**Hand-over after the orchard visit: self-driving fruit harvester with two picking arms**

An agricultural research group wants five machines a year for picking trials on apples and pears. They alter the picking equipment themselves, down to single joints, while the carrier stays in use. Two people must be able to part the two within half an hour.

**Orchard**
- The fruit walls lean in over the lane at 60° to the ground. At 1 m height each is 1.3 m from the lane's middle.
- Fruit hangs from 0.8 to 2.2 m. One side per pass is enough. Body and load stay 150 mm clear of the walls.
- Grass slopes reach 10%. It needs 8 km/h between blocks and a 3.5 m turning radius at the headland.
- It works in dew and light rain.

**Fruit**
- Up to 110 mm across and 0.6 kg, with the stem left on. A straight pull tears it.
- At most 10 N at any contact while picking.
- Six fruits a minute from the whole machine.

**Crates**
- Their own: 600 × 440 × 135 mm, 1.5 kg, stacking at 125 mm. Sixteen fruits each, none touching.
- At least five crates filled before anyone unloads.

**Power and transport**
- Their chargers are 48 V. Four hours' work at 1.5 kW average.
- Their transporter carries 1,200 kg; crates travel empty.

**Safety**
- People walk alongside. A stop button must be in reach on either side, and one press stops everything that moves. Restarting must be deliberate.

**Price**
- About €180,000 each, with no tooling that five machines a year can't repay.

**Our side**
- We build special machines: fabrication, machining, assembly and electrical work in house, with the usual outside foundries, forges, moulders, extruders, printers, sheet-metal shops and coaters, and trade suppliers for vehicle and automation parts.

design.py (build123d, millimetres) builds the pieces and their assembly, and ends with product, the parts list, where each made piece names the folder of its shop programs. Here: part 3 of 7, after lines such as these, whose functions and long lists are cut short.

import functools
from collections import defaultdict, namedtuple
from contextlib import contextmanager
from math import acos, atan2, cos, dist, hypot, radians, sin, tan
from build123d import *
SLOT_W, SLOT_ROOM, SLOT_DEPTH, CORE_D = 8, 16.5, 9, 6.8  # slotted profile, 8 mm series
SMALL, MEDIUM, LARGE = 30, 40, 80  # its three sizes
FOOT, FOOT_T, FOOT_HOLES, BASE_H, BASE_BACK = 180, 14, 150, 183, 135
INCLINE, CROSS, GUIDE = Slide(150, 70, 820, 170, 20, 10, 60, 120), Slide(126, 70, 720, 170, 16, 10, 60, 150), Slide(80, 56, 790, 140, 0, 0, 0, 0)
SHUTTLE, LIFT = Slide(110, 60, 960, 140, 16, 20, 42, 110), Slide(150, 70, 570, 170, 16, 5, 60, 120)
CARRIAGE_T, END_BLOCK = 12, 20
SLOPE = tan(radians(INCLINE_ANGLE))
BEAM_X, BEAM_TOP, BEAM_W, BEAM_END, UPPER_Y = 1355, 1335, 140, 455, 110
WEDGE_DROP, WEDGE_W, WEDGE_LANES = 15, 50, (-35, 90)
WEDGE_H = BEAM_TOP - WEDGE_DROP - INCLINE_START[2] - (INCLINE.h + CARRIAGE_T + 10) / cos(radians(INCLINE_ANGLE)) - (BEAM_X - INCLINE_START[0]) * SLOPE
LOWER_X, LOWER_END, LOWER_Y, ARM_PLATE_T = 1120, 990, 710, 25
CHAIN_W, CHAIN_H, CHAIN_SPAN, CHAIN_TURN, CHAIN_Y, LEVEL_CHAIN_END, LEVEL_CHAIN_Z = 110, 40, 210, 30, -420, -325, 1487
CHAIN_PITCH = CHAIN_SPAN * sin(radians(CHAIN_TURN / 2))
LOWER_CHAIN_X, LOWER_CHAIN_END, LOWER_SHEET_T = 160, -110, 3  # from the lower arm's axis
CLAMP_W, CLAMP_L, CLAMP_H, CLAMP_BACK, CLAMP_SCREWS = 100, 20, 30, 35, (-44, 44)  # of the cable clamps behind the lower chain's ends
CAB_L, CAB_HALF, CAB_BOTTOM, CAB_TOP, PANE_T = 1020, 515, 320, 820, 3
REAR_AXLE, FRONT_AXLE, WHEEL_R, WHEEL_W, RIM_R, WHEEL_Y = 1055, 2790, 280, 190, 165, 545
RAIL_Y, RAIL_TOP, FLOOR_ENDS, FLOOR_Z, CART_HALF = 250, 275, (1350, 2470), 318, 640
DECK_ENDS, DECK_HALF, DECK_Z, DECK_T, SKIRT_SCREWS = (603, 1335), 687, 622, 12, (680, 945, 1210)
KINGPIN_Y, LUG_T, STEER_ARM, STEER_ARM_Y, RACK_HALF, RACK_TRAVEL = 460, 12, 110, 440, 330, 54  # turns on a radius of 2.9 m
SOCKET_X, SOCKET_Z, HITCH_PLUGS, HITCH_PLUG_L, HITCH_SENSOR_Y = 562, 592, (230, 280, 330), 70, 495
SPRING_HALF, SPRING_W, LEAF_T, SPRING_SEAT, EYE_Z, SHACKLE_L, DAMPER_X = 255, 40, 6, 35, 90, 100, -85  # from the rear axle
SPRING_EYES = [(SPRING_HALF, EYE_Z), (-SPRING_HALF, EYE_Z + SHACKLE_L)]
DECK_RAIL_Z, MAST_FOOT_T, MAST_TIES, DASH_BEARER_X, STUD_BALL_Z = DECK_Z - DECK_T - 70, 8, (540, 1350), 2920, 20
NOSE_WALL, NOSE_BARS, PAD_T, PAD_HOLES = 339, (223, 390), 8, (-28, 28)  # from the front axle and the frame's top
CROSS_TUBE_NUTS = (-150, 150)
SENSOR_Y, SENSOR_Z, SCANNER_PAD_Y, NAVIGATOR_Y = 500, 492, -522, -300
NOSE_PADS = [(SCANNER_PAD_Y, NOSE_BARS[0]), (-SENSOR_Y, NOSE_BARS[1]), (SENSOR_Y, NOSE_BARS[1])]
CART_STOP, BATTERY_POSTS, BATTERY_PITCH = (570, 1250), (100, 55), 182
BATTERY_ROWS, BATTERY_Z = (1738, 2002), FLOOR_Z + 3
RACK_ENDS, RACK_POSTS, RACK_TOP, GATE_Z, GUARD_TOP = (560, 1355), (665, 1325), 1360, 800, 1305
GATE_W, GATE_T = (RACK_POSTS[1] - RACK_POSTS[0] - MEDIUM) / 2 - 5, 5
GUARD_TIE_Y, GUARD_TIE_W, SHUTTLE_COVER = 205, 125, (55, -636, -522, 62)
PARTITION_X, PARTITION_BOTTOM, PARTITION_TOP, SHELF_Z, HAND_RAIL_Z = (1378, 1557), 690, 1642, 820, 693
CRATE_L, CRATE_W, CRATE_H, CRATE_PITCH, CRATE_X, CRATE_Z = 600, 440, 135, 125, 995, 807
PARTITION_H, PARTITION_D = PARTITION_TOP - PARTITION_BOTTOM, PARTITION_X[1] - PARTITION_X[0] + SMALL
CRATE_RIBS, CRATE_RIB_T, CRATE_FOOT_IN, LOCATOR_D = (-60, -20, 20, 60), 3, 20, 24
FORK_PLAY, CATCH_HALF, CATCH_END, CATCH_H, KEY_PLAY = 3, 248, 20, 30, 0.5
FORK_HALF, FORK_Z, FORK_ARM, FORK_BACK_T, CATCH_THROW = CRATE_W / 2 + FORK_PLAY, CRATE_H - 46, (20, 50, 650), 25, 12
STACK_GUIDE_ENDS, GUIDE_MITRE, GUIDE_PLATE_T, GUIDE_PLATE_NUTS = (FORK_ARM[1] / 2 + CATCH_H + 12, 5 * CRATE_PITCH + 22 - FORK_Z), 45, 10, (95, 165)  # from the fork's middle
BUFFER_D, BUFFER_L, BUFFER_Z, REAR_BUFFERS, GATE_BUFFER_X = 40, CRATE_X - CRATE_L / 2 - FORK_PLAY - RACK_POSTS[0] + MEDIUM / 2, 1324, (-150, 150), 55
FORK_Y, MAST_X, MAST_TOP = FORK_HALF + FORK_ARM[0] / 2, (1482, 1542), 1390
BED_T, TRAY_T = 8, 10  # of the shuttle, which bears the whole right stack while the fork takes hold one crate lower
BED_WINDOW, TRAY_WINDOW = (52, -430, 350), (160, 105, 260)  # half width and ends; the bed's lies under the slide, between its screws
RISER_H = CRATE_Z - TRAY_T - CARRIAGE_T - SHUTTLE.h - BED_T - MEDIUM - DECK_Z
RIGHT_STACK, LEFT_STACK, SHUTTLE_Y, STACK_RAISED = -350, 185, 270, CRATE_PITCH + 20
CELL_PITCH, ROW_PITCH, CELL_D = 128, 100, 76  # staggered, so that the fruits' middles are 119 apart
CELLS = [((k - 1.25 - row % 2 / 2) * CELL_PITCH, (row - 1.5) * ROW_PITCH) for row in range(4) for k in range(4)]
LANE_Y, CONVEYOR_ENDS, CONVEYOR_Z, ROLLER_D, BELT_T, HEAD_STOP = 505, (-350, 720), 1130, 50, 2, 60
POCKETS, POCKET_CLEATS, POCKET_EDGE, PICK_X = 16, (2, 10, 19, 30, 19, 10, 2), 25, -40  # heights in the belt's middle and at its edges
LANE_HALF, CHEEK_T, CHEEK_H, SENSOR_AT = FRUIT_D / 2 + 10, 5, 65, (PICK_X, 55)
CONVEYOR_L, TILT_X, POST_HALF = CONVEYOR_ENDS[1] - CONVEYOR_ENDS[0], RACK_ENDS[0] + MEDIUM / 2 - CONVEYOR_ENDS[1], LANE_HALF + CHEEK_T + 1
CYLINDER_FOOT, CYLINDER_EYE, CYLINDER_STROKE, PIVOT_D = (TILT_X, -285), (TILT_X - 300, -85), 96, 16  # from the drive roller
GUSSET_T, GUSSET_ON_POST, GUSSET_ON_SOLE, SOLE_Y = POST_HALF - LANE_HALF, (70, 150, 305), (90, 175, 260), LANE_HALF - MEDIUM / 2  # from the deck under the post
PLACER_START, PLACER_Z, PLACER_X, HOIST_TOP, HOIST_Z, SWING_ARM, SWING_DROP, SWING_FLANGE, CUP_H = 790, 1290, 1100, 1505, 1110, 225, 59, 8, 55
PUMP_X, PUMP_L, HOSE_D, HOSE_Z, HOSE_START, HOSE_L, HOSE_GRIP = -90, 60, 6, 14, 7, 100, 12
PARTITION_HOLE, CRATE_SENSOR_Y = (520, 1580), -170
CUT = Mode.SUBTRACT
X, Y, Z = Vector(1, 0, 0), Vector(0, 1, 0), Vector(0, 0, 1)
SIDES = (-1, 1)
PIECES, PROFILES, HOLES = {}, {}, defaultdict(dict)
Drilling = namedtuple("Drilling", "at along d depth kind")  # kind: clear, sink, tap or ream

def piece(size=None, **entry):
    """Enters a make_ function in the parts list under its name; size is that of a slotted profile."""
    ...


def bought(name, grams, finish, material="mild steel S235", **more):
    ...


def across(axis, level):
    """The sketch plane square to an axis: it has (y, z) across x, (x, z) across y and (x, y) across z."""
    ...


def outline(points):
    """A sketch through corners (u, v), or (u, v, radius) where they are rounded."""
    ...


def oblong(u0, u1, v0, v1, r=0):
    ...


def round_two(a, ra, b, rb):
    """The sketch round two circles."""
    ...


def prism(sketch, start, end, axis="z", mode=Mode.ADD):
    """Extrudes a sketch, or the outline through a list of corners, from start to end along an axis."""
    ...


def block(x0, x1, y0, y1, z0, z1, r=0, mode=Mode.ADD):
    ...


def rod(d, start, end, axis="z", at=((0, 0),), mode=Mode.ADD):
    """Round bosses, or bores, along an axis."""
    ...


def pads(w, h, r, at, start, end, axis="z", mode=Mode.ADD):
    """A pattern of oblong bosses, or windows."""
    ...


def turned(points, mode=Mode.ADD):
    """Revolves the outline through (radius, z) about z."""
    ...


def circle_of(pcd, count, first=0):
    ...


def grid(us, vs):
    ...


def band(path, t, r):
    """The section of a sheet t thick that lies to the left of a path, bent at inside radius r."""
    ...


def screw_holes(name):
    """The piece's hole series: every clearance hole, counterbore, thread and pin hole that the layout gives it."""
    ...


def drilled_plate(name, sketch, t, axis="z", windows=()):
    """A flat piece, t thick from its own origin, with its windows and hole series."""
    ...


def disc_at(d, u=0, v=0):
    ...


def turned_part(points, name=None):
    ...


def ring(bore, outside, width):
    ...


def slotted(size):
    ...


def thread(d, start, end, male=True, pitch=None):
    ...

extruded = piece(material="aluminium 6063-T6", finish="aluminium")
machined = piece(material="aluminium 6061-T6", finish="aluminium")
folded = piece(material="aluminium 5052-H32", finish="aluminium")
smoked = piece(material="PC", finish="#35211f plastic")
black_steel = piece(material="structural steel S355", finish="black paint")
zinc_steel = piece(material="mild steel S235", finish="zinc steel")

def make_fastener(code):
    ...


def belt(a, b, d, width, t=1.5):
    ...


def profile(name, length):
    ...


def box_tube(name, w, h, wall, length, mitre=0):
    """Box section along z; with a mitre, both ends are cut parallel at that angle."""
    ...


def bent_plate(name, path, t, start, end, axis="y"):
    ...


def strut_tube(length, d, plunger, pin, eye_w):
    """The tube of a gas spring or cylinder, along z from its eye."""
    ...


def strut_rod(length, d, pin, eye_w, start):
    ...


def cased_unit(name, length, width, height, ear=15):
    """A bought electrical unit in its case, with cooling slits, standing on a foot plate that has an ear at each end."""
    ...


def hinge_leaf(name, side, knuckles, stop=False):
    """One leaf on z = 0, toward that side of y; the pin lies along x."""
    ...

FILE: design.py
@machined
def make_wedge():
    return drilled_plate("Wedge", [(-65, 0), (65, 0), (65, 65 * SLOPE - WEDGE_H), (-65, -65 * SLOPE - WEDGE_H)], WEDGE_W, "y")

@folded
def make_cross_beam():
    w = BEAM_W / 2
    with BuildPart() as part:
        prism(band([(w, -45), (w, 0), (-w, 0), (-w, -110)], 5, 7.5), -480, 410, "y")
        for corners in ([(-480, -50), (-250, -50), (-120, -110), (-480, -110)], [(410, -45), (160, -110), (410, -110)]):
            prism(corners, -w, 5 - w, "x", CUT)
        screw_holes("Cross beam")
    return part.part


@machined
def make_arm_plate():
    return drilled_plate("Arm plate", oblong(-FOOT / 2, FOOT / 2 + 30, -FOOT / 2, FOOT / 2), -ARM_PLATE_T)


@folded
def make_chain_tray():
    with BuildPart() as part:
        prism(band([(-76, 26), (-76, 0), (76, 0), (76, 26)], 3, 4.5), 0, 480, "x")
        pads(70, 84, 6, grid((65, 165), [0]), 0, 3, mode=CUT)
        screw_holes("Chain tray")
    return part.part


@machined
def make_chain_post():
    return drilled_plate("Chain post", [(-95, 0, 4), (175, 0, 4), (175, 126, 4), (52, 126, 8), (52, 245, 4), (6, 245, 4), (6, 66, 8), (-95, 66, 4)], -5, "x")


@folded
def make_chain_arm():
    return bent_plate("Chain arm", [(-110, -110 * SLOPE), (0, 0), (0, 38)], 3, -50, 50)


@machined
def make_chain_tow_plate():
    return drilled_plate("Chain tow plate", [(60, 0, 3), (60, 24, 3), (-130, 50, 10), (-130, 125, 3), (-340, 125, 3), (-340, 0, 3)], 5, "x", [oblong(-262, -155, 30, 108, 10)])


@folded
def make_lower_chain_tray():
    """Its floor lies against the underside of the slide's beam; x is from the beam's middle, y from the chain's end."""
    t, lip = LOWER_SHEET_T, LOWER_CHAIN_X + CHAIN_W / 2 + 10
    with BuildPart() as part:
        prism(band([(lip, 20), (lip, 0), (0, 0)], t, 1.5 * t), -CLAMP_BACK - CLAMP_L, 5 * CHAIN_PITCH, "y")
        pads(45, 125, 8, grid([70], (35, 185)), -t, 0, mode=CUT)
        pads(70, 84, 8, grid([LOWER_CHAIN_X], (105, 205)), -t, 0, mode=CUT)  # leaves and rain fall through
        screw_holes("Lower chain tray")
    return part.part


@folded
def make_lower_chain_bracket():
    """Its leg lies on the arm plate's edge, and its shelf carries the chain's moving end; y is from the arm's axis, z from the carriage."""
    t, top = LOWER_SHEET_T, CHAIN_SPAN - LARGE - CROSS.h - CARRIAGE_T
    start, end, leg_end, edge = LOWER_CHAIN_END - CLAMP_BACK - CLAMP_L, LOWER_CHAIN_END + CHAIN_PITCH - 10, 28, LOWER_CHAIN_X + CHAIN_W / 2 - FOOT / 2
    with BuildPart() as part:
        prism(band([(edge, top), (0, top), (0, 0)], t, 1.5 * t), start, leg_end, "y")
        prism([(end, top), (end, top - 2.5 * t), (end + 15, top - 2.5 * t - 5), (leg_end, ARM_PLATE_T), (leg_end, top)], 0, edge, "x", CUT)
        screw_holes("Lower chain bracket")
    return part.part


@folded
def make_camera_bracket():
    return drilled_plate("Camera bracket", [(-60, -12, 3), (20, -12, 10), (85, -77, 3), (107, -55, 3), (40, 12, 10), (-60, 12, 3)], 5, "y")


@bought("colour and depth camera 90 x 25 x 25, USB", 72, "aluminium", "aluminium A380")
def make_camera():
    with BuildPart() as part:
        prism(oblong(-45, 45, -12.5, 12.5, 11), 0, 25)
        rod(9, 24, 25, at=grid((-32, -12, 16, 32), [0]), mode=CUT)
        screw_holes("Camera")
    return part.part


# ======================================================================== Cart: frame and running gear


@black_steel
def make_frame_rail():
    return box_tube("Frame rail", 40, 60, 3, 1790)


@black_steel
def make_frame_upright():
    return box_tube("Frame upright", 50, 40, 4, 235)


@black_steel
def make_deck_rail():
    return box_tube("Deck rail", 40, 60, 3, MAST_X[0] - 610)


@black_steel
def make_deck_bearer():
    return box_tube("Deck bearer", 40, 40, 4, 2 * DECK_HALF - 14)


@black_steel
def make_floor_bearer():
    return box_tube("Floor bearer", 40, 40, 4, 2 * CART_HALF - 70)


@black_steel
def make_lift_mast():
    return box_tube("Lift mast", MAST_X[1] - MAST_X[0], 80, 4, MAST_TOP - RAIL_TOP - MAST_FOOT_T)


@black_steel
def make_mast_foot():
    return drilled_plate("Mast foot", oblong(-70, 70, -48, 48, 8), MAST_FOOT_T)


@black_steel
def make_frame_tie():
    return box_tube("Frame tie", 40, 60, 2, 2 * RAIL_Y - 80)


@black_steel
def make_nose_bar():
    return box_tube("Nose bar", 40, 40, 2, 1120)


@black_steel
def make_sensor_pad():
    return drilled_plate("Sensor pad", oblong(-40, 40, -40, 40, 5), PAD_T, "x")


@black_steel
def make_frame_cross_tube():
    return box_tube("Frame cross tube", 60, 60, 4, 2 * RAIL_Y - 40)


@black_steel
def make_hitch_post():
    return box_tube("Hitch post", 50, 50, 3, 85)


@black_steel
def make_tow_bar():
    return box_tube("Tow bar", 50, 50, 4, 760)


@black_steel
def make_spring_hanger():
    return drilled_plate("Spring hanger", [(-20, -20, 19), (68, -28, 4), (68, 28, 4), (-20, 20, 19)], 5, "y")


@bought("golf cart leaf spring 510 long, three leaves 40 x 6, 125 N/mm, with rubber-bushed eyes and shackle", 3000, "black paint", "spring steel")
def make_leaf_spring():
    """About the rear axle, bent 17 by the cart's weight."""
    half, top = SPRING_W / 2, SPRING_SEAT + 3 * LEAF_T
    rise = (EYE_Z - 8 - top) / (SPRING_HALF - 70)
    arched = lambda reach, z: [(-reach, z + (reach - 70) * rise), (-70, z), (70, z), (reach, z + (reach - 70) * rise)]
    with BuildPart() as part:
        for k, reach in enumerate((SPRING_HALF, 190, 125)):
            prism(arched(reach, top - k * LEAF_T) + arched(reach, top - (k + 1) * LEAF_T)[::-1], -half, half, "y")
        rod(32, -half, half, "y", [*SPRING_EYES, (-SPRING_HALF, EYE_Z)])
        pads(5, SHACKLE_L, 0, grid((2.5 - half, half - 2.5), [EYE_Z + SHACKLE_L / 2]), -SPRING_HALF - 12, 12 - SPRING_HALF, "x")
        rod(10, SPRING_SEAT - 4, top + 6)  # the centre bolt locates it
        screw_holes("Leaf spring")
    return part.part


@bought("golf cart damper 260 between rubber-bushed eyes, with bump stop", 700, "black paint")
def make_damper():
    length = DECK_RAIL_Z - WHEEL_R
    with BuildPart() as part:
        turned([(0, 10), (12, 10), (12, 130), (14.5, 130), (14.5, length - 35), (6, length - 35), (6, length - 10), (0, length - 10)])
        rod(30, -15, 15, "y", grid([0], (0, length)))
        screw_holes("Damper")
    return part.part


@black_steel
def make_axle_pad():
    return drilled_plate("Axle pad", oblong(-62, 62, -42, 42, 6), 10, windows=[disc_at(11)])


@black_steel
def make_front_axle_beam():
    return box_tube("Front axle beam", 50, 50, 4, 2 * KINGPIN_Y - 104)


@black_steel
def make_kingpin_lug():
    return drilled_plate("Kingpin lug", round_two((0, 0), 20, (0, -110), 19), LUG_T)


TIE_ROD = "adjustable tie rod 110 with two sealed, greased ball joints and M10 studs"


@bought(TIE_ROD, 190, "zinc steel", "steel C45")
def make_tie_rod():
    length = STEER_ARM_Y - RACK_HALF
    with BuildPart() as part:
        rod(12, 10, length - 10, "y")
        for start, end in ((26, 32), (34, length - 34), (length - 32, length - 26)):  # sleeve and lock nuts
            prism(circle_of(20, 6), start, end, "y")
        with Locations((0, 0), (0, length)):
            add(turned_part([(5, -14.5), (9, -14.5), (13, -8), (13, 12, 4), (0, 12), (0, 0), (5, 0)]))  # socket and boot
            Sphere(8.03, mode=CUT)
    return part.part


@bought(TIE_ROD, 35, "blackened steel", "alloy steel 42CrMo4", threads=thread(10, 0, -14))
def make_tie_rod_pin():
    with BuildPart() as part:
        rod(10, -14, 0)
        prism(circle_of(19, 6), 0, 5)
        rod(9, 5, STUD_BALL_Z)
        with Locations((0, 0, STUD_BALL_Z)):
            Sphere(8)
    return part.part


@bought("kingpin bolt 16 x 74, M12", 160, "blackened steel", "alloy steel 42CrMo4", threads=thread(12, -73, -92))
def make_kingpin():
    return turned_part([(0, -92), (6, -92), (6, -73), (7.98, -73), (7.98, 0), (12, 0), (12, 10), (0, 10)])


@bought("golf cart steering knuckle with sealed bronze bushes, grease nipple, hub and bearings", 2200, "black paint", "cast steel")
def make_left_knuckle():
    return knuckle("Left knuckle", 1)


@bought("golf cart steering knuckle with sealed bronze bushes, grease nipple, hub and bearings", 2200, "black paint", "cast steel")
def make_right_knuckle():
    return knuckle("Right knuckle", -1)


def knuckle(name, side):
    """About its kingpin, with the wheel's axis at z = 0."""
    with BuildPart() as part:
        rod(44, -4.55, 44.95)
        block(-20, 20, side * 10, side * 44, -4.55, 30)
        rod(44, side * 26, side * 44, "y")
        rod(25, side * 44, side * 110, "y")
        rod(34, side * 110, side * 118, "y")
        prism(round_two((0, 0), 18, (-STEER_ARM, side * (STEER_ARM_Y - KINGPIN_Y)), 13), 17, 32)
        rod(7, 20, 34, "x", [(0, 20)])
        rod(16.04, -5, 45, mode=CUT)
        screw_holes(name)
    return part.part


@bought("golf cart steering knuckle with sealed bronze bushes, grease nipple, hub and bearings", 1500, "black paint", "cast steel")
def make_front_hub():
    return turned_part([(12.55, 44.1), (30, 44.1), (30, 99), (65, 99), (65, 115), (30, 115), (28, 160, 10), (0, 160), (0, 120), (18, 120), (18, 109.9), (12.55, 109.9)], "Front hub")


TRANSAXLE = "golf cart transaxle with 25:1 gearbox, differential, 48 V 5 kW motor of 25 N m (60 peak), encoder and brake"


@bought(TRANSAXLE, 43000, "dark grey paint", "aluminium A380")
def make_transaxle():
    with BuildPart() as part:
        rod(60, -540, 540, "y")
        prism(round_two((0, 0), 105, (135, 95), 75), -140, -50, "y")
        rod(170, -50, 200, "y", [(135, 95)])
        rod(120, -190, -140, "y", [(135, 95)])
        pads(124, 84, 0, grid([0], (-RAIL_Y, RAIL_Y)), 10, SPRING_SEAT)
        rod(10.5, SPRING_SEAT - 5, SPRING_SEAT, at=grid([0], (-RAIL_Y, RAIL_Y)), mode=CUT)
        for side in SIDES:
            prism(round_two((0, 0), 24, (DAMPER_X, 0), 14), side * RAIL_Y, side * (RAIL_Y + SPRING_W / 2), "y")
        rod(25.1, -540, 540, "y", mode=CUT)
        screw_holes("Transaxle")
    return part.part


@bought(TRANSAXLE, 7000, "black paint", "steel C45")
def make_rear_axle_shaft():  # both half shafts turn as one
    half = [(12.5, 540.1), (30, 540.1), (30, WHEEL_Y + 14), (65, WHEEL_Y + 14), (65, WHEEL_Y + 30), (30, WHEEL_Y + 30), (28, WHEEL_Y + 75, 10), (0, WHEEL_Y + 75)]
    return turned_part(half + [(p[0], -p[1], *p[2:]) for p in half[::-1]], "Rear axle shaft")


@bought("wheel 22 x 7.5-13 with lug tyre", 7500, "black rubber", "rubber NR")
def make_cart_tyre():
    w, lugs = WHEEL_W / 2, 14
    with BuildPart() as lug:
        loft([Pos(0, 0, z) * Rot(0, 0, -z / 8) * oblong(-14, 14, WHEEL_R - 62, WHEEL_R - drop) for z, drop in ((-8, 0.3), (w - 22, 0.3), (w - 6, 8), (w, 26))], ruled=True)
    with BuildPart() as part:
        turned([(RIM_R, -72), (RIM_R + 16, -72), (RIM_R + 40, 3 - w, 25), (WHEEL_R - 20, 3 - w, 38), (WHEEL_R - 20, w - 3, 38), (RIM_R + 40, w - 3, 25), (RIM_R + 16, 72), (RIM_R, 72)])
        other = lug.part.mirror(Plane.XY)
        add([Rot(0, 0, 180 * k / lugs + 2) * (other if k % 2 else lug.part) for k in range(2 * lugs)], clean=False)
    return part.part


@bought("wheel 22 x 7.5-13 with lug tyre", 4500, "#c9cccb paint")
def make_cart_rim():
    with BuildPart() as part:
        turned([(30.2, 30), (75, 30), (100, 42), (138, 30), (138, -55), (RIM_R - 4, -62), (RIM_R - 4, -76), (RIM_R + 15, -76), (RIM_R + 15, -72), (RIM_R, -72), (RIM_R, 72), (RIM_R + 15, 72), (RIM_R + 15, 82, 3),
                (RIM_R + 2, 80), (RIM_R - 4, 72), (RIM_R - 5, 58, 3), (148, 54, 3), (143, 34), (100, 47, 20), (75, 35), (30.2, 35)])
        prism(Sketch([Rot(0, 0, 90 * k) * oblong(68, 145, -8, 8, 6) for k in range(4)]), 34, 51)  # pressed ribs
        rod(9, 50, 80, at=[(108, 108)])  # valve
        prism(Sketch([Rot(0, 0, 45 + 90 * k) * oblong(116, 132, -32, 32, 7) for k in range(4)]), 20, 50, mode=CUT)
        screw_holes("Cart rim")
    return part.part


STEERING = "steering rack with 48 V 200 W geared servo, absolute encoder and limit switches"


@bought(STEERING, 5200, "dark grey paint", "aluminium A380")
def make_steering_gear():
    with BuildPart() as part:
        rod(44, -255, 255, "y", [(0, 25)])
        pads(100, 36, 4, grid([0], (-RAIL_Y, RAIL_Y)), 0, 8)
        rod(80, 5, 90, at=[(0, 80)])
        block(-30, 30, 50, 110, 90, 200, 6)
        block(-12.05, 12.05, -280, 280, 12.95, 37.05, mode=CUT)
        screw_holes("Steering gear")
    return part.part


@bought(STEERING, 2400, "steel", "steel C45")
def make_steering_rack():
    return drilled_plate("Steering rack", oblong(-12, 12, -RACK_HALF - 12, RACK_HALF + 12), 24)


@bought("deep-cycle battery 8 V 170 Ah", 29000, "#7a1f22 plastic", "PP")
def make_battery():
    with BuildPart() as part:
        block(-130, 130, -90, 90, 0, 250, 8)
        rod(16, 250, 272, at=[(side * BATTERY_POSTS[0], BATTERY_POSTS[1]) for side in SIDES])
        rod(30, 250, 262, at=grid((-90, -45, 45, 90), [-20]))
    return part.part


@bought("insulating boot for a battery post", 10, "black rubber", "rubber EPDM")
def make_terminal_boot():
    return turned_part([(7.96, 0), (14, 0), (14, 24, 3), (9, 32), (6, 32), (6, 22), (7.96, 22)])


@bought("clamp-on battery post fuse 58 V 300 A in an insulating housing", 150, "#c8171c plastic", "PA6-GF30")
def make_pack_fuse():
    return turned_part([(8, 0), (20, 0), (20, 50, 4), (0, 50), (0, 22), (8, 22)])


@bought("sealed fuse box 58 V: steering 20 A, crate controller 40 A, charger 40 A, navigation 10 A", 300, "black plastic", "PA6-GF30")
def make_fuse_box():
    return cased_unit("Fuse box", 100, 70, 50)


@bought("golf cart charging socket 48 V 40 A with flap and drive interlock", 200, "black plastic", "PA6-GF30")
def make_charging_socket():
    with BuildPart() as part:
        add(cased_unit("Charging socket", 60, 50, 60))
        rod(46, 25, 37, "y", [(0, 32)])
    return part.part


@folded
def make_battery_tray():
    half = (BATTERY_ROWS[1] - BATTERY_ROWS[0]) / 2 + 138
    return bent_plate("Battery tray", [(-half, 28), (-half, 0), (half, 0), (half, 28)], 3, -322, 322)


@zinc_steel
def make_battery_strap():
    return bent_plate("Battery strap", [(-320, 0), (-280, 0), (-280, 250), (280, 250), (280, 0), (320, 0)], 3, -20, 20, "x")


@bought("sealed traction controller 48 V 350 A with two contactors and their mirror contacts, and 24 V converter", 4000, "black paint")
def make_traction_controller():
    return cased_unit("Traction controller", 200, 160, 90)


@bought("inverter 48 V to 200 V 5 kW (10 kW for 5 s), IP65, with isolator, fuse and earthed neutral", 18000, "white paint")
def make_inverter():
    return cased_unit("Inverter", 280, 180, 328)


@bought("two-pole residual-current breaker 200 V 25 A, 30 mA, type B, in an IP65 box with a flap", 900, "light grey plastic", "PC")
def make_leakage_breaker():
    return cased_unit("Leakage breaker", 100, 80, 130)


@bought("crate controller 48 V with five servo drivers, two contactors and 24 V outputs", 3000, "light grey paint")
def make_crate_controller():
    return cased_unit("Crate controller", 240, 260, 90)


@bought("navigation computer 24 V 40 W with radio", 1500, "dark grey paint")
def make_navigation_computer():
    return cased_unit("Navigation computer", 260, 150, 55)


# ======================================================================== Cart: body


@folded
def make_cart_floor():
    length = FLOOR_ENDS[1] - FLOOR_ENDS[0]
    masts = oblong(-20, MAST_X[1] - FLOOR_ENDS[0] + 4, -RAIL_Y - 44, RAIL_Y + 44, 5)
    steered_wheels = [oblong(length - 30, length + 40, y - 120, y + 120, 25) for y in (-KINGPIN_Y, KINGPIN_Y)]
    return drilled_plate("Cart floor", oblong(0, length, -CART_HALF, CART_HALF, 5), 3, windows=[masts, *steered_wheels])


@bought("golf cart sill, grooved aluminium extrusion 30 x 45", 1450, "aluminium", "aluminium 6063-T6")
def make_sill():
    with BuildPart() as part:
        add(box_tube("Sill", 30, 45, 4, 1080))
        pads(2, 3, 0, grid((-15, 15), (-14, 0, 14)), 0, 1080, mode=CUT)
    return part.part


@piece(material="plywood", finish="#3b2723 paint")
def make_deck():
    return drilled_plate("Deck", oblong(0, DECK_ENDS[1] - DECK_ENDS[0], -DECK_HALF, DECK_HALF, 4), DECK_T)


@piece(material="aluminium 5052-H32", finish="#2b1c1a paint")
def make_side_skirt():
    return bent_plate("Side skirt", [(-42, 0), (4, 0), (4, -115)], 2, -364, 364, "x")


@smoked
def make_rear_skirt():
    return drilled_plate("Rear skirt", oblong(-DECK_HALF, DECK_HALF, -102, 0, 3), PANE_T, "x")


@piece(material="stainless steel 304", finish="stainless steel")
def make_side_box_cover():
    with BuildPart() as part:
        prism(band([(140, 317), (0, 317), (0, -30)], 1.5, 2.25), 0, 385, "x")
        block(132, 172, -1, 141, 305, 320, mode=CUT)  # notch for the partition's post
        screw_holes("Side box cover")
    return part.part


@bought("golf cart rear body corner", 700, "white plastic", "PP")
def make_rear_wing():
    with BuildPart() as part:
        prism([(0, 0), (0, -195, 12), (130, -195, 70), (150, -60, 60), (150, 0)], -72, 72, "y")
        fillet(part.edges().filter_by(Plane.XZ).filter_by_position(Axis.Z, -200, -1), 10)
        block(4, 160, -64, 64, -200, -4, mode=CUT)
        screw_holes("Rear wing")
    return part.part


@bought("golf cart rear bumper moulding", 2500, "black plastic", "PP")
def make_rear_bumper():
    with BuildPart() as part:
        prism([(-600, -255, 20), (600, -255, 20), (600, -150), (515, -150), (515, 0), (-515, 0), (-515, -150), (-600, -150)], 0, 25, "x")
        block(0, 25, -200, 200, 0, 50)
        rod(20, 10, 25, "x", grid(CROSS_TUBE_NUTS, [32]), CUT)  # wells for its bolts
        prism(oblong(-500, 500, -240, -10, 10), 4, 25, "x", CUT)
        screw_holes("Rear bumper")
    return part.part


@bought("large washer ISO 7093 M6", 3, "zinc steel")
def make_body_washer():
    return ring(6.4, 18, 1.6)


def body_shell(corners, half, edge, y=0):
    """A moulded body: its side view, half wide to each side of y, with rounded flanks."""
    with BuildPart() as solid:
        prism(corners, y - half, y + half, "y")
        fillet(solid.edges().filter_by(Plane.XZ), edge)
    return solid.part


@bought("golf cart dash and front cowl moulding", 9000, "#3f4249 plastic", "PP")
def make_dash():
    """From the floor's front edge."""
    with BuildPart() as part:
        add(body_shell([(-75, -100, 42), (85, 450, 200), (95, 590, 45), (300, 590, 90), (430, 430, 90), (430, -100, 42)], 600, 40))
        add(body_shell([(-70, -96, 38), (89, 449, 200), (99, 586, 41), (298, 586, 86), (426, 428, 86), (426, -96, 38)], 596, 36), mode=CUT)
        block(-200, 500, -700, 700, -200, 0, mode=CUT)
        block(-85, -42, -420, 420, 0, 4)
        prism(band([(424, 4), (424, RAIL_TOP - FLOOR_Z), (470, RAIL_TOP - FLOOR_Z)], 6, 3), -210, 210, "y")  # front foot
        for side in SIDES:
            prism([(-22, 0), (84, 350, 160), (270, 350), (270, 0)], side * 592, side * 606, "y")  # lip of the wheel arch
            prism([(-10, -10), (95, 335, 150), (520, 335), (520, -10)], side * 330, side * 700, "y", CUT)
        for z in (30, 165, 300, 420):  # rivets
            x = -75 + (z + 100) * 160 / 550
            rod(16, x - 5, x + 3, "x", grid((-548, 548), [z]))
        block(79, 88, -560, 560, 457, 463)  # seam
        prism(oblong(-553, -448, 490, 545, 6), 82, 91, "x")  # switch panel
        rod(20, 74, 82, "x", grid((-530, -500, -470), [510]))
        block(145, 250, -555, -460, 588, 593, 12)  # tray
        block(151, 244, -549, -466, 588, 593, 8, CUT)
        rod(36, 570, 600, at=[(200, NAVIGATOR_Y + 172)], mode=CUT)
        rod(30, -60, 0, "x", [(0, 40)], CUT)
        rod(30, 420, 435, "x", [(0, 300)], CUT)
        screw_holes("Dash")
    return part.part


@bought("golf cart nose moulding with wings", 6000, "white plastic", "PP")
def make_nose():
    """From the front axle, at the height of the frame's top."""
    with BuildPart() as part:
        add(body_shell([(115, 150, 22), (115, 520, 22), (215, 520, 22), (235, 585, 22), (345, 585, 22), (345, 150, 22)], 590, 20))
        block(300, 480, -590, 590, 560, 585, 60)  # brow over the sensors
        for side in SIDES:
            prism([(-45, 365, 5), (-20, 465, 60), (205, 475, 10), (340, 190, 10), (290, 190, 10), (190, 380, 120)], side * 602, side * 622, "y")
            prism([(125, 390), (125, 470), (200, 470), (335, 195), (295, 195), (195, 390)], side * 570, side * 602, "y")
        prism([(119, 100), (119, 516), (220, 516), (240, 575), (NOSE_WALL, 575), (NOSE_WALL, 100)], -572, 572, "y", CUT)
        for side in SIDES:
            prism([(100, 100), (100, 380), (190, 380, 60), (290, 190), (290, 100)], side * 300, side * 600, "y", CUT)
        pads(84, 84, 6, NOSE_PADS, 335, 346, "x", CUT)  # the steel pads of the sensors stand through it
        rod(30, 110, 125, "x", [(0, 343)], CUT)
        rod(14, 335, 345, "x", [(-SENSOR_Y, 510), (SENSOR_Y, 510), (-530, 290)], CUT)
        screw_holes("Nose")
    return part.part


@bought("obstacle sensor and lamp unit 24 V", 1500, "black plastic", "ABS")
def make_obstacle_sensor():
    with BuildPart() as part:
        block(0, 250, -80, 80, -65, 65, 20)
        for z in (-65, 40):
            block(5, 262, -86, 86, z, z + 14, 22)
        block(0, 8, -42, 42, -144, -65)  # foot
        screw_holes("Obstacle sensor")
    return part.part


@folded
def make_scanner_bracket():
    return bent_plate("Scanner bracket", [(0, 95), (0, 0), (300, 0)], 5, -90, 90)


@bought("laser scanner 270 degrees, 24 V 8 W", 900, "dark grey paint", "aluminium A380")
def make_row_scanner():
    with BuildPart() as part:
        block(-55, 55, -50, 50, 0, 26, 10)
        turned([(0, 26), (42, 26), (38, 58, 5), (0, 58)])
        screw_holes("Row scanner")
    return part.part


# ======================================================================== Cart: crate rack, partition and shelf


@slotted(MEDIUM)
def make_rack_side_rail():
    return profile("Rack side rail", RACK_ENDS[1] - RACK_ENDS[0] - MEDIUM)


@slotted(MEDIUM)
def make_rack_rear_rail():
    return profile("Rack rear rail", 2 * CART_HALF)


@slotted(MEDIUM)
def make_rack_post():
    return profile("Rack post", RACK_TOP - DECK_Z - MEDIUM)


@slotted(SMALL)
def make_gate_sill():
    return profile("Gate sill", RACK_POSTS[1] - RACK_POSTS[0] - MEDIUM)


@slotted(MEDIUM)
def make_guard_post():
    return profile("Guard post", GUARD_TOP - DECK_Z - 2 * MEDIUM)


@slotted(MEDIUM)
def make_conveyor_post():
    return profile("Conveyor post", GUARD_TOP - DECK_Z - 2 * MEDIUM)


@machined
def make_conveyor_gusset():
    """It ties a conveyor post to its sole, and keeps clear of the rack's rear rail and lower angle."""
    half, top, toe = MEDIUM / 2, GUSSET_ON_POST[-1] + 20, GUSSET_ON_SOLE[-1] + 20
    corners = [(-half, MEDIUM + 2, 3), (half + 2, MEDIUM + 2, 3), (half + 2, 2, 3), (toe, 2, 3), (toe, MEDIUM, 3), (58, 122, 10), (34, 170, 10), (34, top, 3), (-half, top, 3)]
    return drilled_plate("Conveyor gusset", corners, GUSSET_T, "y")


@slotted(MEDIUM)
def make_guard_top_rail():
    return profile("Guard top rail", LANE_Y - POST_HALF)


@folded
def make_rack_angle():
    return bent_plate("Rack angle", [(0, -55), (0, 0), (-28, 0)], 3, -CART_HALF, CART_HALF)


@folded
def make_guard_tie():
    """From the middle of the guard's top rail up onto the rack's top angle."""
    rise, reach = RACK_TOP - GUARD_TOP, RACK_POSTS[0] - RACK_ENDS[0] - MEDIUM
    return bent_plate("Guard tie", [(-16, 0), (24, 0), (24, rise), (reach - 5, rise)], 3, -GUARD_TIE_W / 2, GUARD_TIE_W / 2)


@bought("cast corner bracket 40 x 40 for slotted profile", 45, "aluminium", "aluminium A380")
def make_corner_bracket():
    with BuildPart() as part:
        prism([(0, 0), (40, 0), (40, 6), (6, 40), (0, 40)], -14, 14, "y")
        block(6, 40, -10, 10, 6, 40, mode=CUT)
        screw_holes("Corner bracket")
    return part.part


@bought("end cap for 40 x 40 profile", 6, "black plastic", "PA6")
def make_small_end_cap():
    with BuildPart() as part:
        block(-20, 20, -20, 20, 0, 4, 3)
        rod(CORE_D + 0.04, -10, 0)
    return part.part


@bought("self-adhesive rubber buffer 40 x 10 x 6", 3, "black rubber", "rubber EPDM")
def make_post_buffer():
    return drilled_plate("Post buffer", oblong(-5, 5, -20, 20, 3), 6)


@bought("photoelectric sensor 24 V 1 W, IP67", 20, "black plastic", "PBT-GF30")
def make_optical_sensor():
    return drilled_plate("Optical sensor", oblong(-17, 17, -9, 9, 2), 12)


@bought("box with three keyed sockets, IP67: 200 V 32 A with leading earth, nine poles 24 V 5 A, and network", 450, "black plastic", "PA6-GF30",
        threads=[{"male": False, "d": 24, "pitch": 1.5, "from": [0, y - HITCH_PLUGS[1], 0], "to": [12, y - HITCH_PLUGS[1], 0]} for y in HITCH_PLUGS])
def make_hitch_sockets():
    with BuildPart() as part:
        block(0, 38, -75, 75, -30, DECK_Z - SOCKET_Z, 4)
        block(0, 38, -95, 95, DECK_Z - SOCKET_Z - 4, DECK_Z - SOCKET_Z, 4)
        rod(24, 0, 12, "x", [(y - HITCH_PLUGS[1], 0) for y in HITCH_PLUGS], CUT)
        screw_holes("Hitch sockets")
    return part.part


@bought("keyed round plug with locking ring M24 and cable clamp, IP67", 70, "black plastic", "PA6-GF30", threads=thread(24, 0, -10, pitch=1.5))
def make_hitch_plug():
    return turned_part([(0, -10), (12, -10), (12, 0), (19, 0), (19, 18), (15, 18), (15, 50), (10, HITCH_PLUG_L), (0, HITCH_PLUG_L)])


@bought("draw-wire sensor 2 m with snap hook, two channels, 24 V 1 W", 400, "black paint", "aluminium A380")
def make_hitch_sensor():
    return cased_unit("Hitch sensor", 70, 38, 60)


@smoked
def make_guard_pane():
    return drilled_plate("Guard pane", oblong(45, CART_HALF + 20, 0, GUARD_TOP - DECK_Z - 45, 3), PANE_T, "x", [oblong(LANE_Y - POST_HALF - 2, LANE_Y + POST_HALF + 2, 195, 700, 8)])


@smoked
def make_left_guard_pane():
    return drilled_plate("Left guard pane", oblong(-20, RACK_ENDS[1] - RACK_POSTS[0], DECK_Z + 8 - RACK_TOP, 0, 3), PANE_T, "y")


@piece(material="mild steel S235", finish="#8d948d paint")
def make_gate_leaf():
    """From its hinged edge, about its middle height."""
    h, w = (RACK_TOP - GATE_Z) / 2, GATE_W
    windows = [[(42, -175, 8), (w - 62, 0, 8), (42, 175, 8)], *([(68, s * (h - 52), 8), (w - 40, s * (h - 52), 8), (w - 40, s * 48, 8)] for s in SIDES)]
    return drilled_plate("Gate leaf", [(0, -h, 4), (w - 40, -h), (w - 40, 18 - h, 3), (w, 18 - h, 4), (w, h - 18, 4), (w - 40, h - 18, 3), (w - 40, h), (0, h, 4)], GATE_T, "y", windows)


@bought("black profile hinge 64 x 54", 25, "black plastic", "PA6-GF30")
def make_gate_hinge():
    return hinge_leaf("Gate hinge", 1, [(-32, -14), (14, 32)])


@bought("black profile hinge 64 x 54", 20, "black plastic", "PA6-GF30")
def make_gate_hinge_flap():
    return hinge_leaf("Gate hinge flap", -1, [(-13.9, 13.9)])


@bought("gate knob 30 mm", 40, "chrome", "zinc")
def make_gate_knob():
    return turned_part([(0, 0), (15, 0), (15, 4), (8, 6), (8, 16), (15, 20), (15, 28, 4), (0, 28)], "Gate knob")


@bought("double magnetic gate catch 2 x 80 N with a two-channel safety switch for each leaf, 24 V", 90, "black plastic", "PBT-GF30")
def make_gate_switch():
    return drilled_plate("Gate switch", oblong(-70, 70, -15, 10, 2), 22)


@slotted(SMALL)
def make_partition_post():
    return profile("Partition post", PARTITION_TOP - FLOOR_Z)


@slotted(SMALL)
def make_partition_rail():
    return profile("Partition rail", 2 * (CART_HALF - PANE_T - SMALL))


@slotted(SMALL)
def make_shelf_rail():
    return profile("Shelf rail", 620)


@slotted(SMALL)
def make_hand_rail():
    return profile("Hand rail", 680)


@extruded
def make_rail_spacer():
    return ring(10, 20, SHELF_Z - HAND_RAIL_Z - 1.5 * SMALL)


@slotted(SMALL)
def make_shelf_leg():
    return profile("Shelf leg", SHELF_Z - SMALL - FLOOR_Z)


@bought("corner bumper for 30 x 30 profile", 30, "white plastic", "PVC")
def make_rail_bumper():
    with BuildPart() as part:
        block(-22, 22, -22, 22, -60, 12, 8)
        block(-15, 15, -15, 15, -60, 0, mode=CUT)
    return part.part


@smoked
def make_partition_pane():
    return drilled_plate("Partition pane", oblong(-CART_HALF, CART_HALF, 0, PARTITION_H, 3), PANE_T, "x", [oblong(y - 14, y + 14, 146, 670, 6) for y in (stack + side * FORK_Y for stack in (RIGHT_STACK, LEFT_STACK) for side in SIDES)] + [disc_at(40, PARTITION_HOLE[0], PARTITION_HOLE[1] - PARTITION_BOTTOM)])


@smoked
def make_partition_side_pane():
    return drilled_plate("Partition side pane", oblong(0, PARTITION_D, 0, PARTITION_H, 3), PANE_T, "y")


@smoked
def make_partition_roof():
    return drilled_plate("Partition roof", oblong(-PANE_T, PARTITION_D + PANE_T, -CART_HALF, CART_HALF, 3), PANE_T)


@smoked
def make_partition_front_pane():
    return drilled_plate("Partition front pane", oblong(-CART_HALF, CART_HALF, 0, PARTITION_TOP - SHELF_Z - 10, 3), PANE_T, "x")


@folded
def make_shelf():
    return drilled_plate("Shelf", oblong(0, 560, 3 - CART_HALF, CART_HALF - 3, 5), 3)


@folded
def make_headboard():
    with BuildPart() as part:
        prism(band([(0, 320), (0, 0), (42, 0)], 3, 4.5), -310, 310, "y")
        prism([(-310, -5), (310, -5), (310, 320, 170), (-310, 320, 170)], -5, 50, "x", Mode.INTERSECT)
        rod(22, 0, 3, "x", grid((-215, 215), [255]), CUT)
        screw_holes("Headboard")
    return part.part


# ======================================================================== Cart: crates and their handling
@bought("stacking fruit crate 600 x 440 x 135", 1500, "#f79a22 plastic", "PP")
def make_crate():
    l, w, foot = CRATE_L / 2, CRATE_W / 2, CRATE_H - CRATE_PITCH
    with BuildPart() as part:
        block(10 - l, l - 10, 10 - w, w - 10, foot, CRATE_H, 20)
        for z in (foot, CRATE_H - 5):
            block(-l, l, -w, w, z, z + 5, 24)
        loft([Pos(0, 0, z) * oblong(inset - l, l - inset, inset - w, w - inset, 30.5 - inset) for z, inset in ((0, 17), (foot - 3, 13.5), (foot, 13.5))], ruled=True)  # its taper leads the foot into the crate below
        for axis, half, span in (("x", l, w), ("y", w, l)):
            pads(4, CRATE_PITCH - 6, 0, grid((45 - span, span - 45), [foot + CRATE_PITCH / 2]), 2 - half, half - 2, axis)  # corner ribs
            pads(146, 42, 0, [(0, 94)], 3 - half, half - 3, axis)  # frame of the handhold
            pads(CRATE_RIB_T, 18, 0, grid(CRATE_RIBS, [122]), 3 - half, half - 3, axis)  # its ribs to the rim
        block(13 - l, l - 13, 13 - w, w - 13, foot + 3, CRATE_H, 17, CUT)
        block(CRATE_FOOT_IN - l, l - CRATE_FOOT_IN, CRATE_FOOT_IN - w, w - CRATE_FOOT_IN, 0, foot, 11, CUT)
        for axis, half, slots in (("x", l, (-140, -95, 95, 140)), ("y", w, (-185, -135, 135, 185))):
            pads(132, 30, 0, [(0, 94)], -half, half, axis, CUT)
            prism(Sketch([round_two((u, 54), 10, (u, 96), 10) for u in slots]), -half, half, axis, CUT)
    return part.part

@piece(material="foam", finish="#1d4fa8 plastic")
def make_divider():
    return drilled_plate("Divider", oblong(14 - CRATE_L / 2, CRATE_L / 2 - 14, 14 - CRATE_W / 2, CRATE_W / 2 - 14, 18), 25, windows=[disc_at(CELL_D, *p) for p in CELLS])  # a fruit seats in the foam, clear of the floor


# The crate changer


@machined
def make_tray_riser():
    return drilled_plate("Tray riser", oblong(-40, 40, -RISER_H / 2, RISER_H / 2), 120)


@machined
def make_shuttle_bed():
    half, start, end = BED_WINDOW
    return drilled_plate("Shuttle bed", oblong(-82, 82, -CART_HALF, CART_HALF, 5), BED_T, windows=[oblong(-half, half, start, end, 20)])


@piece(material="PA12", finish="light grey paint")
def make_shuttle_cover():
    """A hood over the shuttle's motor, open toward the slide."""
    half, start, end, height = SHUTTLE_COVER
    with BuildPart() as part:
        prism([(-half, 0), (half, 0), (half, height, 5), (-half, height, 5)], start, end, "y")
        block(-half - 14, half + 14, end - 40, end - 20, 0, 3, 3)
        block(2.5 - half, half - 2.5, start + 2.5, end, 0, height - 2.5, mode=CUT)
        prism(round_two((-570, 0), 5, (-570, SHUTTLE.h / 2), 5), 0, half, "x", CUT)  # for the motor's lead
        screw_holes("Shuttle cover")
    return part.part


@machined
def make_shuttle_tray():
    half, start, end = TRAY_WINDOW
    return drilled_plate("Shuttle tray", oblong(-290, 290, -210, 210, 15), TRAY_T, windows=[oblong(*ends, -half, half, 20) for ends in ((-end, -start), (start, end))])


@bought("conical locating pin 24 x 9, M8", 20, "stainless steel", "stainless steel 303", threads=thread(8, 0, -TRAY_T))
def make_crate_locator():
    return turned_part([(0, -TRAY_T), (4, -TRAY_T), (4, 0), (LOCATOR_D / 2, 0), (LOCATOR_D / 2, 3), (7, 9), (0, 9)])


@machined
def make_fork_back():
    return drilled_plate("Fork back", oblong(-FORK_BACK_T / 2, FORK_BACK_T / 2, -70, 70), 2 * FORK_Y + FORK_ARM[0])


@machined
def make_fork_arm():
    w, h, length = FORK_ARM
    return drilled_plate("Fork arm", oblong(-w / 2, w / 2, -h / 2, h / 2), length)


@machined
def make_fork_tie():
    w, h, _ = FORK_ARM
    return drilled_plate("Fork tie", oblong(-w / 2, w / 2, -h / 2, h / 2), 2 * FORK_HALF)


@extruded
def make_stack_guide():
    """Its mitre leads the crates' rims in."""
    return box_tube("Stack guide", 40, FORK_ARM[0], 2, STACK_GUIDE_ENDS[1] - STACK_GUIDE_ENDS[0], GUIDE_MITRE)


@machined
def make_stack_guide_plate():
    h, top = FORK_ARM[1] / 2, GUIDE_PLATE_NUTS[1] + 15
    return drilled_plate("Stack guide plate", [(-40, -h, 5), (40, -h, 5), (40, h, 5), (20, top, 5), (-20, top, 5), (-40, h, 5)], GUIDE_PLATE_T, "y")


@piece(material="acetal (POM)", finish="black plastic")
def make_stack_buffer():
    """A crate's rim slides up and down its cone."""
    return turned_part([(0, 0), (BUFFER_D / 2, 0), (BUFFER_D / 2, BUFFER_L - 5), (BUFFER_D / 2 - 8, BUFFER_L), (0, BUFFER_L)], "Stack buffer")


CATCH = "solenoid crate catch 24 V 10 W, spring extended, throw 12, side load 1500 N"


@bought(CATCH, 650, "aluminium", "aluminium 6063-T6")
def make_crate_catch():
    with BuildPart() as part:
        block(-CATCH_HALF - CATCH_END, CATCH_HALF + CATCH_END, 0, FORK_ARM[0], 0, CATCH_H)
        block(-CATCH_HALF - 0.05, CATCH_HALF + 0.05, 0, FORK_ARM[0] - 0.95, 7.95, 16.05, mode=CUT)
        screw_holes("Crate catch")
    return part.part


@bought(CATCH, 490, "zinc steel")
def make_catch_bolt():
    """Its two teeth reach under a crate's rim, astride the ribs over the handhold. Their bevels centre the crate, and their flanks key it fore and aft."""
    gap = CRATE_RIBS[-1] + CRATE_RIB_T / 2 + KEY_PLAY
    with BuildPart() as part:
        block(-CATCH_HALF, CATCH_HALF, -CATCH_THROW, FORK_ARM[0] - CATCH_THROW - 1, 8, 16)
        prism([(-gap - 2, -CATCH_THROW), (-gap, 2.5 - CATCH_THROW), (-gap, 0), (gap, 0), (gap, 2.5 - CATCH_THROW), (gap + 2, -CATCH_THROW)], 8, 16, mode=CUT)
    return part.part


@piece(material="aluminium 6061-T6", finish="#2b1c1a paint")
def make_conveyor_cheek():
    (x, z), head = CYLINDER_EYE, HEAD_STOP + 14
    corners = [(-CONVEYOR_L - 30, -25, 8), (x - 80, -25, 20), (x - 20, z - 18, 12), (x + 20, z - 18, 12), (x + 80, -25, 20), (head, -25, 40), (head, CHEEK_H, 4), (-CONVEYOR_L - 30, CHEEK_H, 8)]
    tensioning_slot = round_two((-CONVEYOR_L - 8, 0), 3.3, (8 - CONVEYOR_L, 0), 3.3)
    return drilled_plate("Conveyor cheek", corners, CHEEK_T, "y", [tensioning_slot, disc_at(6, 0, 11), disc_at(8, *SENSOR_AT), disc_at(PIVOT_D + 0.3, TILT_X), disc_at(12.3, x, z)])


@machined
def make_head_stop():
    return drilled_plate("Head stop", oblong(-5, 5, -20, 20), 2 * LANE_HALF)


@extruded
def make_conveyor_bed():
    return box_tube("Conveyor bed", 2 * LANE_HALF, 44, 4, CONVEYOR_L + TILT_X - 100)


CYLINDER = "electric cylinder 24 V 60 W, 1000 N, stroke 100, self-locking, with limit switches and encoder"


@bought(CYLINDER, 1300, "black paint", "aluminium 6063-T6")
def make_tilt_cylinder():
    return strut_tube(dist(CYLINDER_FOOT, CYLINDER_EYE) - CYLINDER_STROKE - 20, 44, 16, PIVOT_D, 20)


@bought(CYLINDER, 300, "stainless steel", "stainless steel 304")
def make_tilt_cylinder_rod():
    return strut_rod(dist(CYLINDER_FOOT, CYLINDER_EYE), 16, PIVOT_D, 20, 140)


def pivot_bolt(length, threaded):
    return bought(f"hexagon bolt with plain shank, ISO 4014, 12 x {length}", 0.95 * length, "zinc steel", "bolt steel 23MnB4", threads=thread(12, threaded - length, -length))


@pivot_bolt(240, 49)
def make_long_pivot_bolt():
    return make_fastener("ISO4017 M12x240")


@pivot_bolt(160, 36)
def make_short_pivot_bolt():
    return make_fastener("ISO4017 M12x160")


@piece(material="stainless steel 304", finish="stainless steel")
def make_long_pivot_sleeve():
    return ring(13, PIVOT_D, 2 * POST_HALF)


@piece(material="stainless steel 304", finish="stainless steel")
def make_short_pivot_sleeve():
    return ring(13, PIVOT_D, 2 * LANE_HALF)


@extruded
def make_pivot_spacer():
    return ring(PIVOT_D + 1, PIVOT_D + 4, LANE_HALF - 10.5)


def roller_spindle(name):
    end, inner = LANE_HALF, LANE_HALF - 7
    return turned_part([(0, -end), (13, -end), (13, -inner), (18, -inner), (18, inner), (13, inner), (13, end), (0, end)], name)


def roller_shell():
    end, inner = LANE_HALF - 2, LANE_HALF - 6.9
    return turned_part([(13.05, -end), (ROLLER_D / 2, -end), (ROLLER_D / 2, end), (13.05, end), (13.05, inner), (19, inner), (19, -inner), (13.05, -inner)])


@bought("motor roller 50 mm, 24 V 30 W, geared, with encoder", 600, "steel")
def make_roller_motor():
    return roller_spindle("Roller motor")


@bought("motor roller 50 mm, 24 V 30 W, geared, with encoder", 250, "zinc steel")
def make_drive_roller():
    return roller_shell()


@bought("idler roller 50 mm on ball bearings", 150, "steel")
def make_idler_spindle():
    return roller_spindle("Idler spindle")


@bought("idler roller 50 mm on ball bearings", 200, "zinc steel")
def make_idler_roller():
    return roller_shell()


@bought("endless soft conveyor belt 120 wide with welded V-notched cleats that form 16 pockets", 1600, "#2a6fae plastic", "TPU")
def make_conveyor_belt():
    """The cleats fall toward the middle of each pocket, along the belt and across it, so that a fruit of any size settles there."""
    r, half = ROLLER_D / 2, LANE_HALF - 5
    bend = radians(180) * (r + BELT_T / 2)
    heights = POCKET_CLEATS * (POCKETS // 2)
    other_run, cleats = Pos(-CONVEYOR_L, 0, 0) * Rot(0, 180, 0), []
    for k, middle in enumerate(heights):
        x = (CONVEYOR_L + PICK_X + (k + 0.5) * (CONVEYOR_L + bend) / len(heights)) % (CONVEYOR_L + bend) - CONVEYOR_L
        edge, place = max(middle, POCKET_EDGE), Pos(min(x, 0), 0, 0) * Rot(0, 180 * max(x, 0) / bend, 0) * Pos(0, 0, r + BELT_T)
        face = Plane.YZ * outline([(-half, -BELT_T / 2), (half, -BELT_T / 2), (half, edge), (0, middle), (-half, edge)])
        cleats += [place * face, other_run * place * face]
    with BuildPart() as part:
        add(belt((-CONVEYOR_L, 0), (0, 0), ROLLER_D, 2 * half, BELT_T))
        extrude(Sketch(cleats), 1.5, both=True)
    return part.part


@machined
def make_placer_plate():
    return drilled_plate("Placer plate", oblong(-20, RACK_POSTS[1] - RACK_POSTS[0] + 20, -50, 50, 5), 5, "y")


@machined
def make_hoist_plate():
    return drilled_plate("Hoist plate", oblong(-45, 45, -70, 70, 5), 5, "y")


SWING = "rotary actuator 24 V 20 W with 50:1 gear, crossed roller output bearing and absolute encoder"


@bought(SWING, 380, "black paint", "aluminium A380")
def make_swing_actuator():
    with BuildPart() as part:
        block(-20, 20, -20, 20, 0, 85, 3)
        rod(20.1, 0, 20.1, mode=CUT)
        screw_holes("Swing actuator")
    return part.part


@bought(SWING, 70, "steel", "steel C45")
def make_swing_flange():
    return turned_part([(0, -SWING_FLANGE), (18, -SWING_FLANGE), (18, -0.1), (10, -0.1), (10, 20), (0, 20)], "Swing flange")


@machined
def make_swing_arm():
    return drilled_plate("Swing arm", round_two((0, 0), 19, (-SWING_ARM, 0), 16), -6)


@bought("silicone bellows suction cup 40 mm on a sprung hollow stem M8", 35, "#2a6fae plastic", "stainless steel 303", threads=thread(8, 0, 6))
def make_suction_cup():
    bellows = [(20, 0), (13, 8), (20, 14), (13, 20), (20, 26), (8, 33)]
    return turned_part([(1.5, 6), (1.5, 12 - CUP_H), (18, -CUP_H), *((r, z - CUP_H) for r, z in bellows), (8, 0), (4, 0), (4, 6)], "Suction cup")


@bought("swivelling push-in elbow M5 with sealing ring, for 6 mm tube", 8, "chrome", "brass C360", threads=thread(5, 0, -4))
def make_hose_elbow():
    with BuildPart() as part:
        turned([(0, -4), (2.5, -4), (2.5, 0), (4, 0), (4, HOSE_Z), (0, HOSE_Z)])
        prism(circle_of(10, 6), 0, 4)
        rod(HOSE_D + 5, -6, HOSE_START + HOSE_GRIP, "x", [(0, HOSE_Z)])
        rod(2.5, -4, HOSE_Z, mode=CUT)
        rod(HOSE_D - 2, -2, HOSE_START, "x", [(0, HOSE_Z)], CUT)
        rod(HOSE_D, HOSE_START, HOSE_START + HOSE_GRIP, "x", [(0, HOSE_Z)], CUT)
    return part.part


@bought("polyurethane vacuum hose 6 x 4", 2, "#6fa3dc plastic", "TPU")
def make_vacuum_hose():
    return ring(HOSE_D - 2, HOSE_D, HOSE_L)


@bought("vacuum pump 24 V 6 W, -60 kPa, with push-in port, check valve, release valve and vacuum switch", 160, "black plastic", "PBT-GF30")
def make_vacuum_pump():
    seat = HOSE_START + HOSE_L - SWING_ARM - PUMP_X
    with BuildPart() as part:
        add(cased_unit("Vacuum pump", PUMP_L, 34, 24))
        rod(HOSE_D + 5, seat - HOSE_GRIP, seat, "x", [(0, HOSE_Z)])
        rod(HOSE_D, seat - HOSE_GRIP, seat, "x", [(0, HOSE_Z)], CUT)
        rod(HOSE_D - 2, seat, PUMP_L / 2, "x", [(0, HOSE_Z)], CUT)  # the way through its valves to the exhaust
    return part.part


# ======================================================================== Layout aids
# The layout places each copy in the order of assembly. Each screw pattern stands once, and gives the holes of all pieces that it passes.
Copy = namedtuple("Copy", "place body")
HEADING = Rot(0, 0, 90)  # the trailer's x, forward, is the product's +y
COPIES, STANDARD, SLOT_NUTS, COUNTS = {}, {}, defaultdict(list), defaultdict(int)
JOINTS, JOINS, DRIVES, COUPLES, LOOPS, STOPS, WHEELS, TOOLS, CABLES, FORKS, HOOKS, LOWEST_CRATES, ORDER = ([] for _ in range(13))
frames, benches = [Copy(HEADING, "cart")], [ORDER]


@contextmanager
def frame(place=Location(), body=None):
    """What follows is placed in this frame, and moves with this body."""
    frames.append(Copy(frames[-1].place * place, body or frames[-1].body))
    yield frames[-1]
    frames.pop()


def spot(p, place=None):
    return ((place or frames[-1].place) * Pos(p)).position


def way(v, place=None):
    return spot(v, place) - spot((0, 0, 0), place)


def facing(up, at=(0, 0, 0)):
    """A frame at a point whose z is up; its x is x, or y where up lies along x."""
    return Plane(at, Y if abs(up.X) > 0.99 else X, up).location


def kind(copy):
    return copy.rpartition("-")[0]


def lay(name, place=Location(), body=None):
    COUNTS[name] += 1
    copy = f"{name}-{COUNTS[name]}"
    COPIES[copy] = Copy(frames[-1].place * place, body or frames[-1].body)
    return copy


def step(copies, come=Z, travel=150, **more):
    """The copies come in from a direction, or along a list of moves that lead from their place outward."""
    entry = {"path": [way(move) for move in come]} if isinstance(come, list) else {"from": way(come), "travel": travel}
    benches[-1].append({"put": list(copies), **({} if "in_place" in more else entry), **more})


def put(name, place=Location(), come=Z, travel=150, body=None):
    copy = lay(name, place, body)
    step([copy], come, travel)
    return copy


@contextmanager
def aside(name, come=Z, travel=200):
    """What follows is built on a bench, and then goes in as one."""
    name = f"{name} {len(COPIES)}"
    benches.append([])
    yield
    steps = benches.pop()
    benches[-1].append({"group": name, "steps": steps})
    step(["@" + name], come, travel)


def hole(copy, at, along, d, depth, how="clear"):
    own = COPIES[copy].place.inverse() * frames[-1].place
    h = Drilling(Vector([round(v, 4) for v in spot(at, own)]), Vector([round(v, 7) for v in way(along, own)]), d, round(depth, 3), how)
    holes, key = HOLES[kind(copy)], (*(round(v, 2) for v in (*h.at, *h.along)), d)
    if key not in holes or how == "tap" and h.depth > holes[key].depth:
        holes[key] = h


def standard(code, place):
    title = {"ISO4762": "Cap screw", "ISO7380": "Button screw", "ISO4017": "Bolt", "ISO4032": "Nut", "ISO7040": "Lock nut", "ISO4026": "Set screw", "ISO2338": "Dowel"}[code.split()[0]]
    STANDARD[name := f"{title} {code.split()[1]}"] = code
    return lay(name, place)


def on_face(up, level, points):
    """Points (u, v) on the plane square to up at that coordinate, as in across()."""
    return [across("xyz"[[abs(v) for v in up].index(1)], level).from_local_coords(p) for p in points]
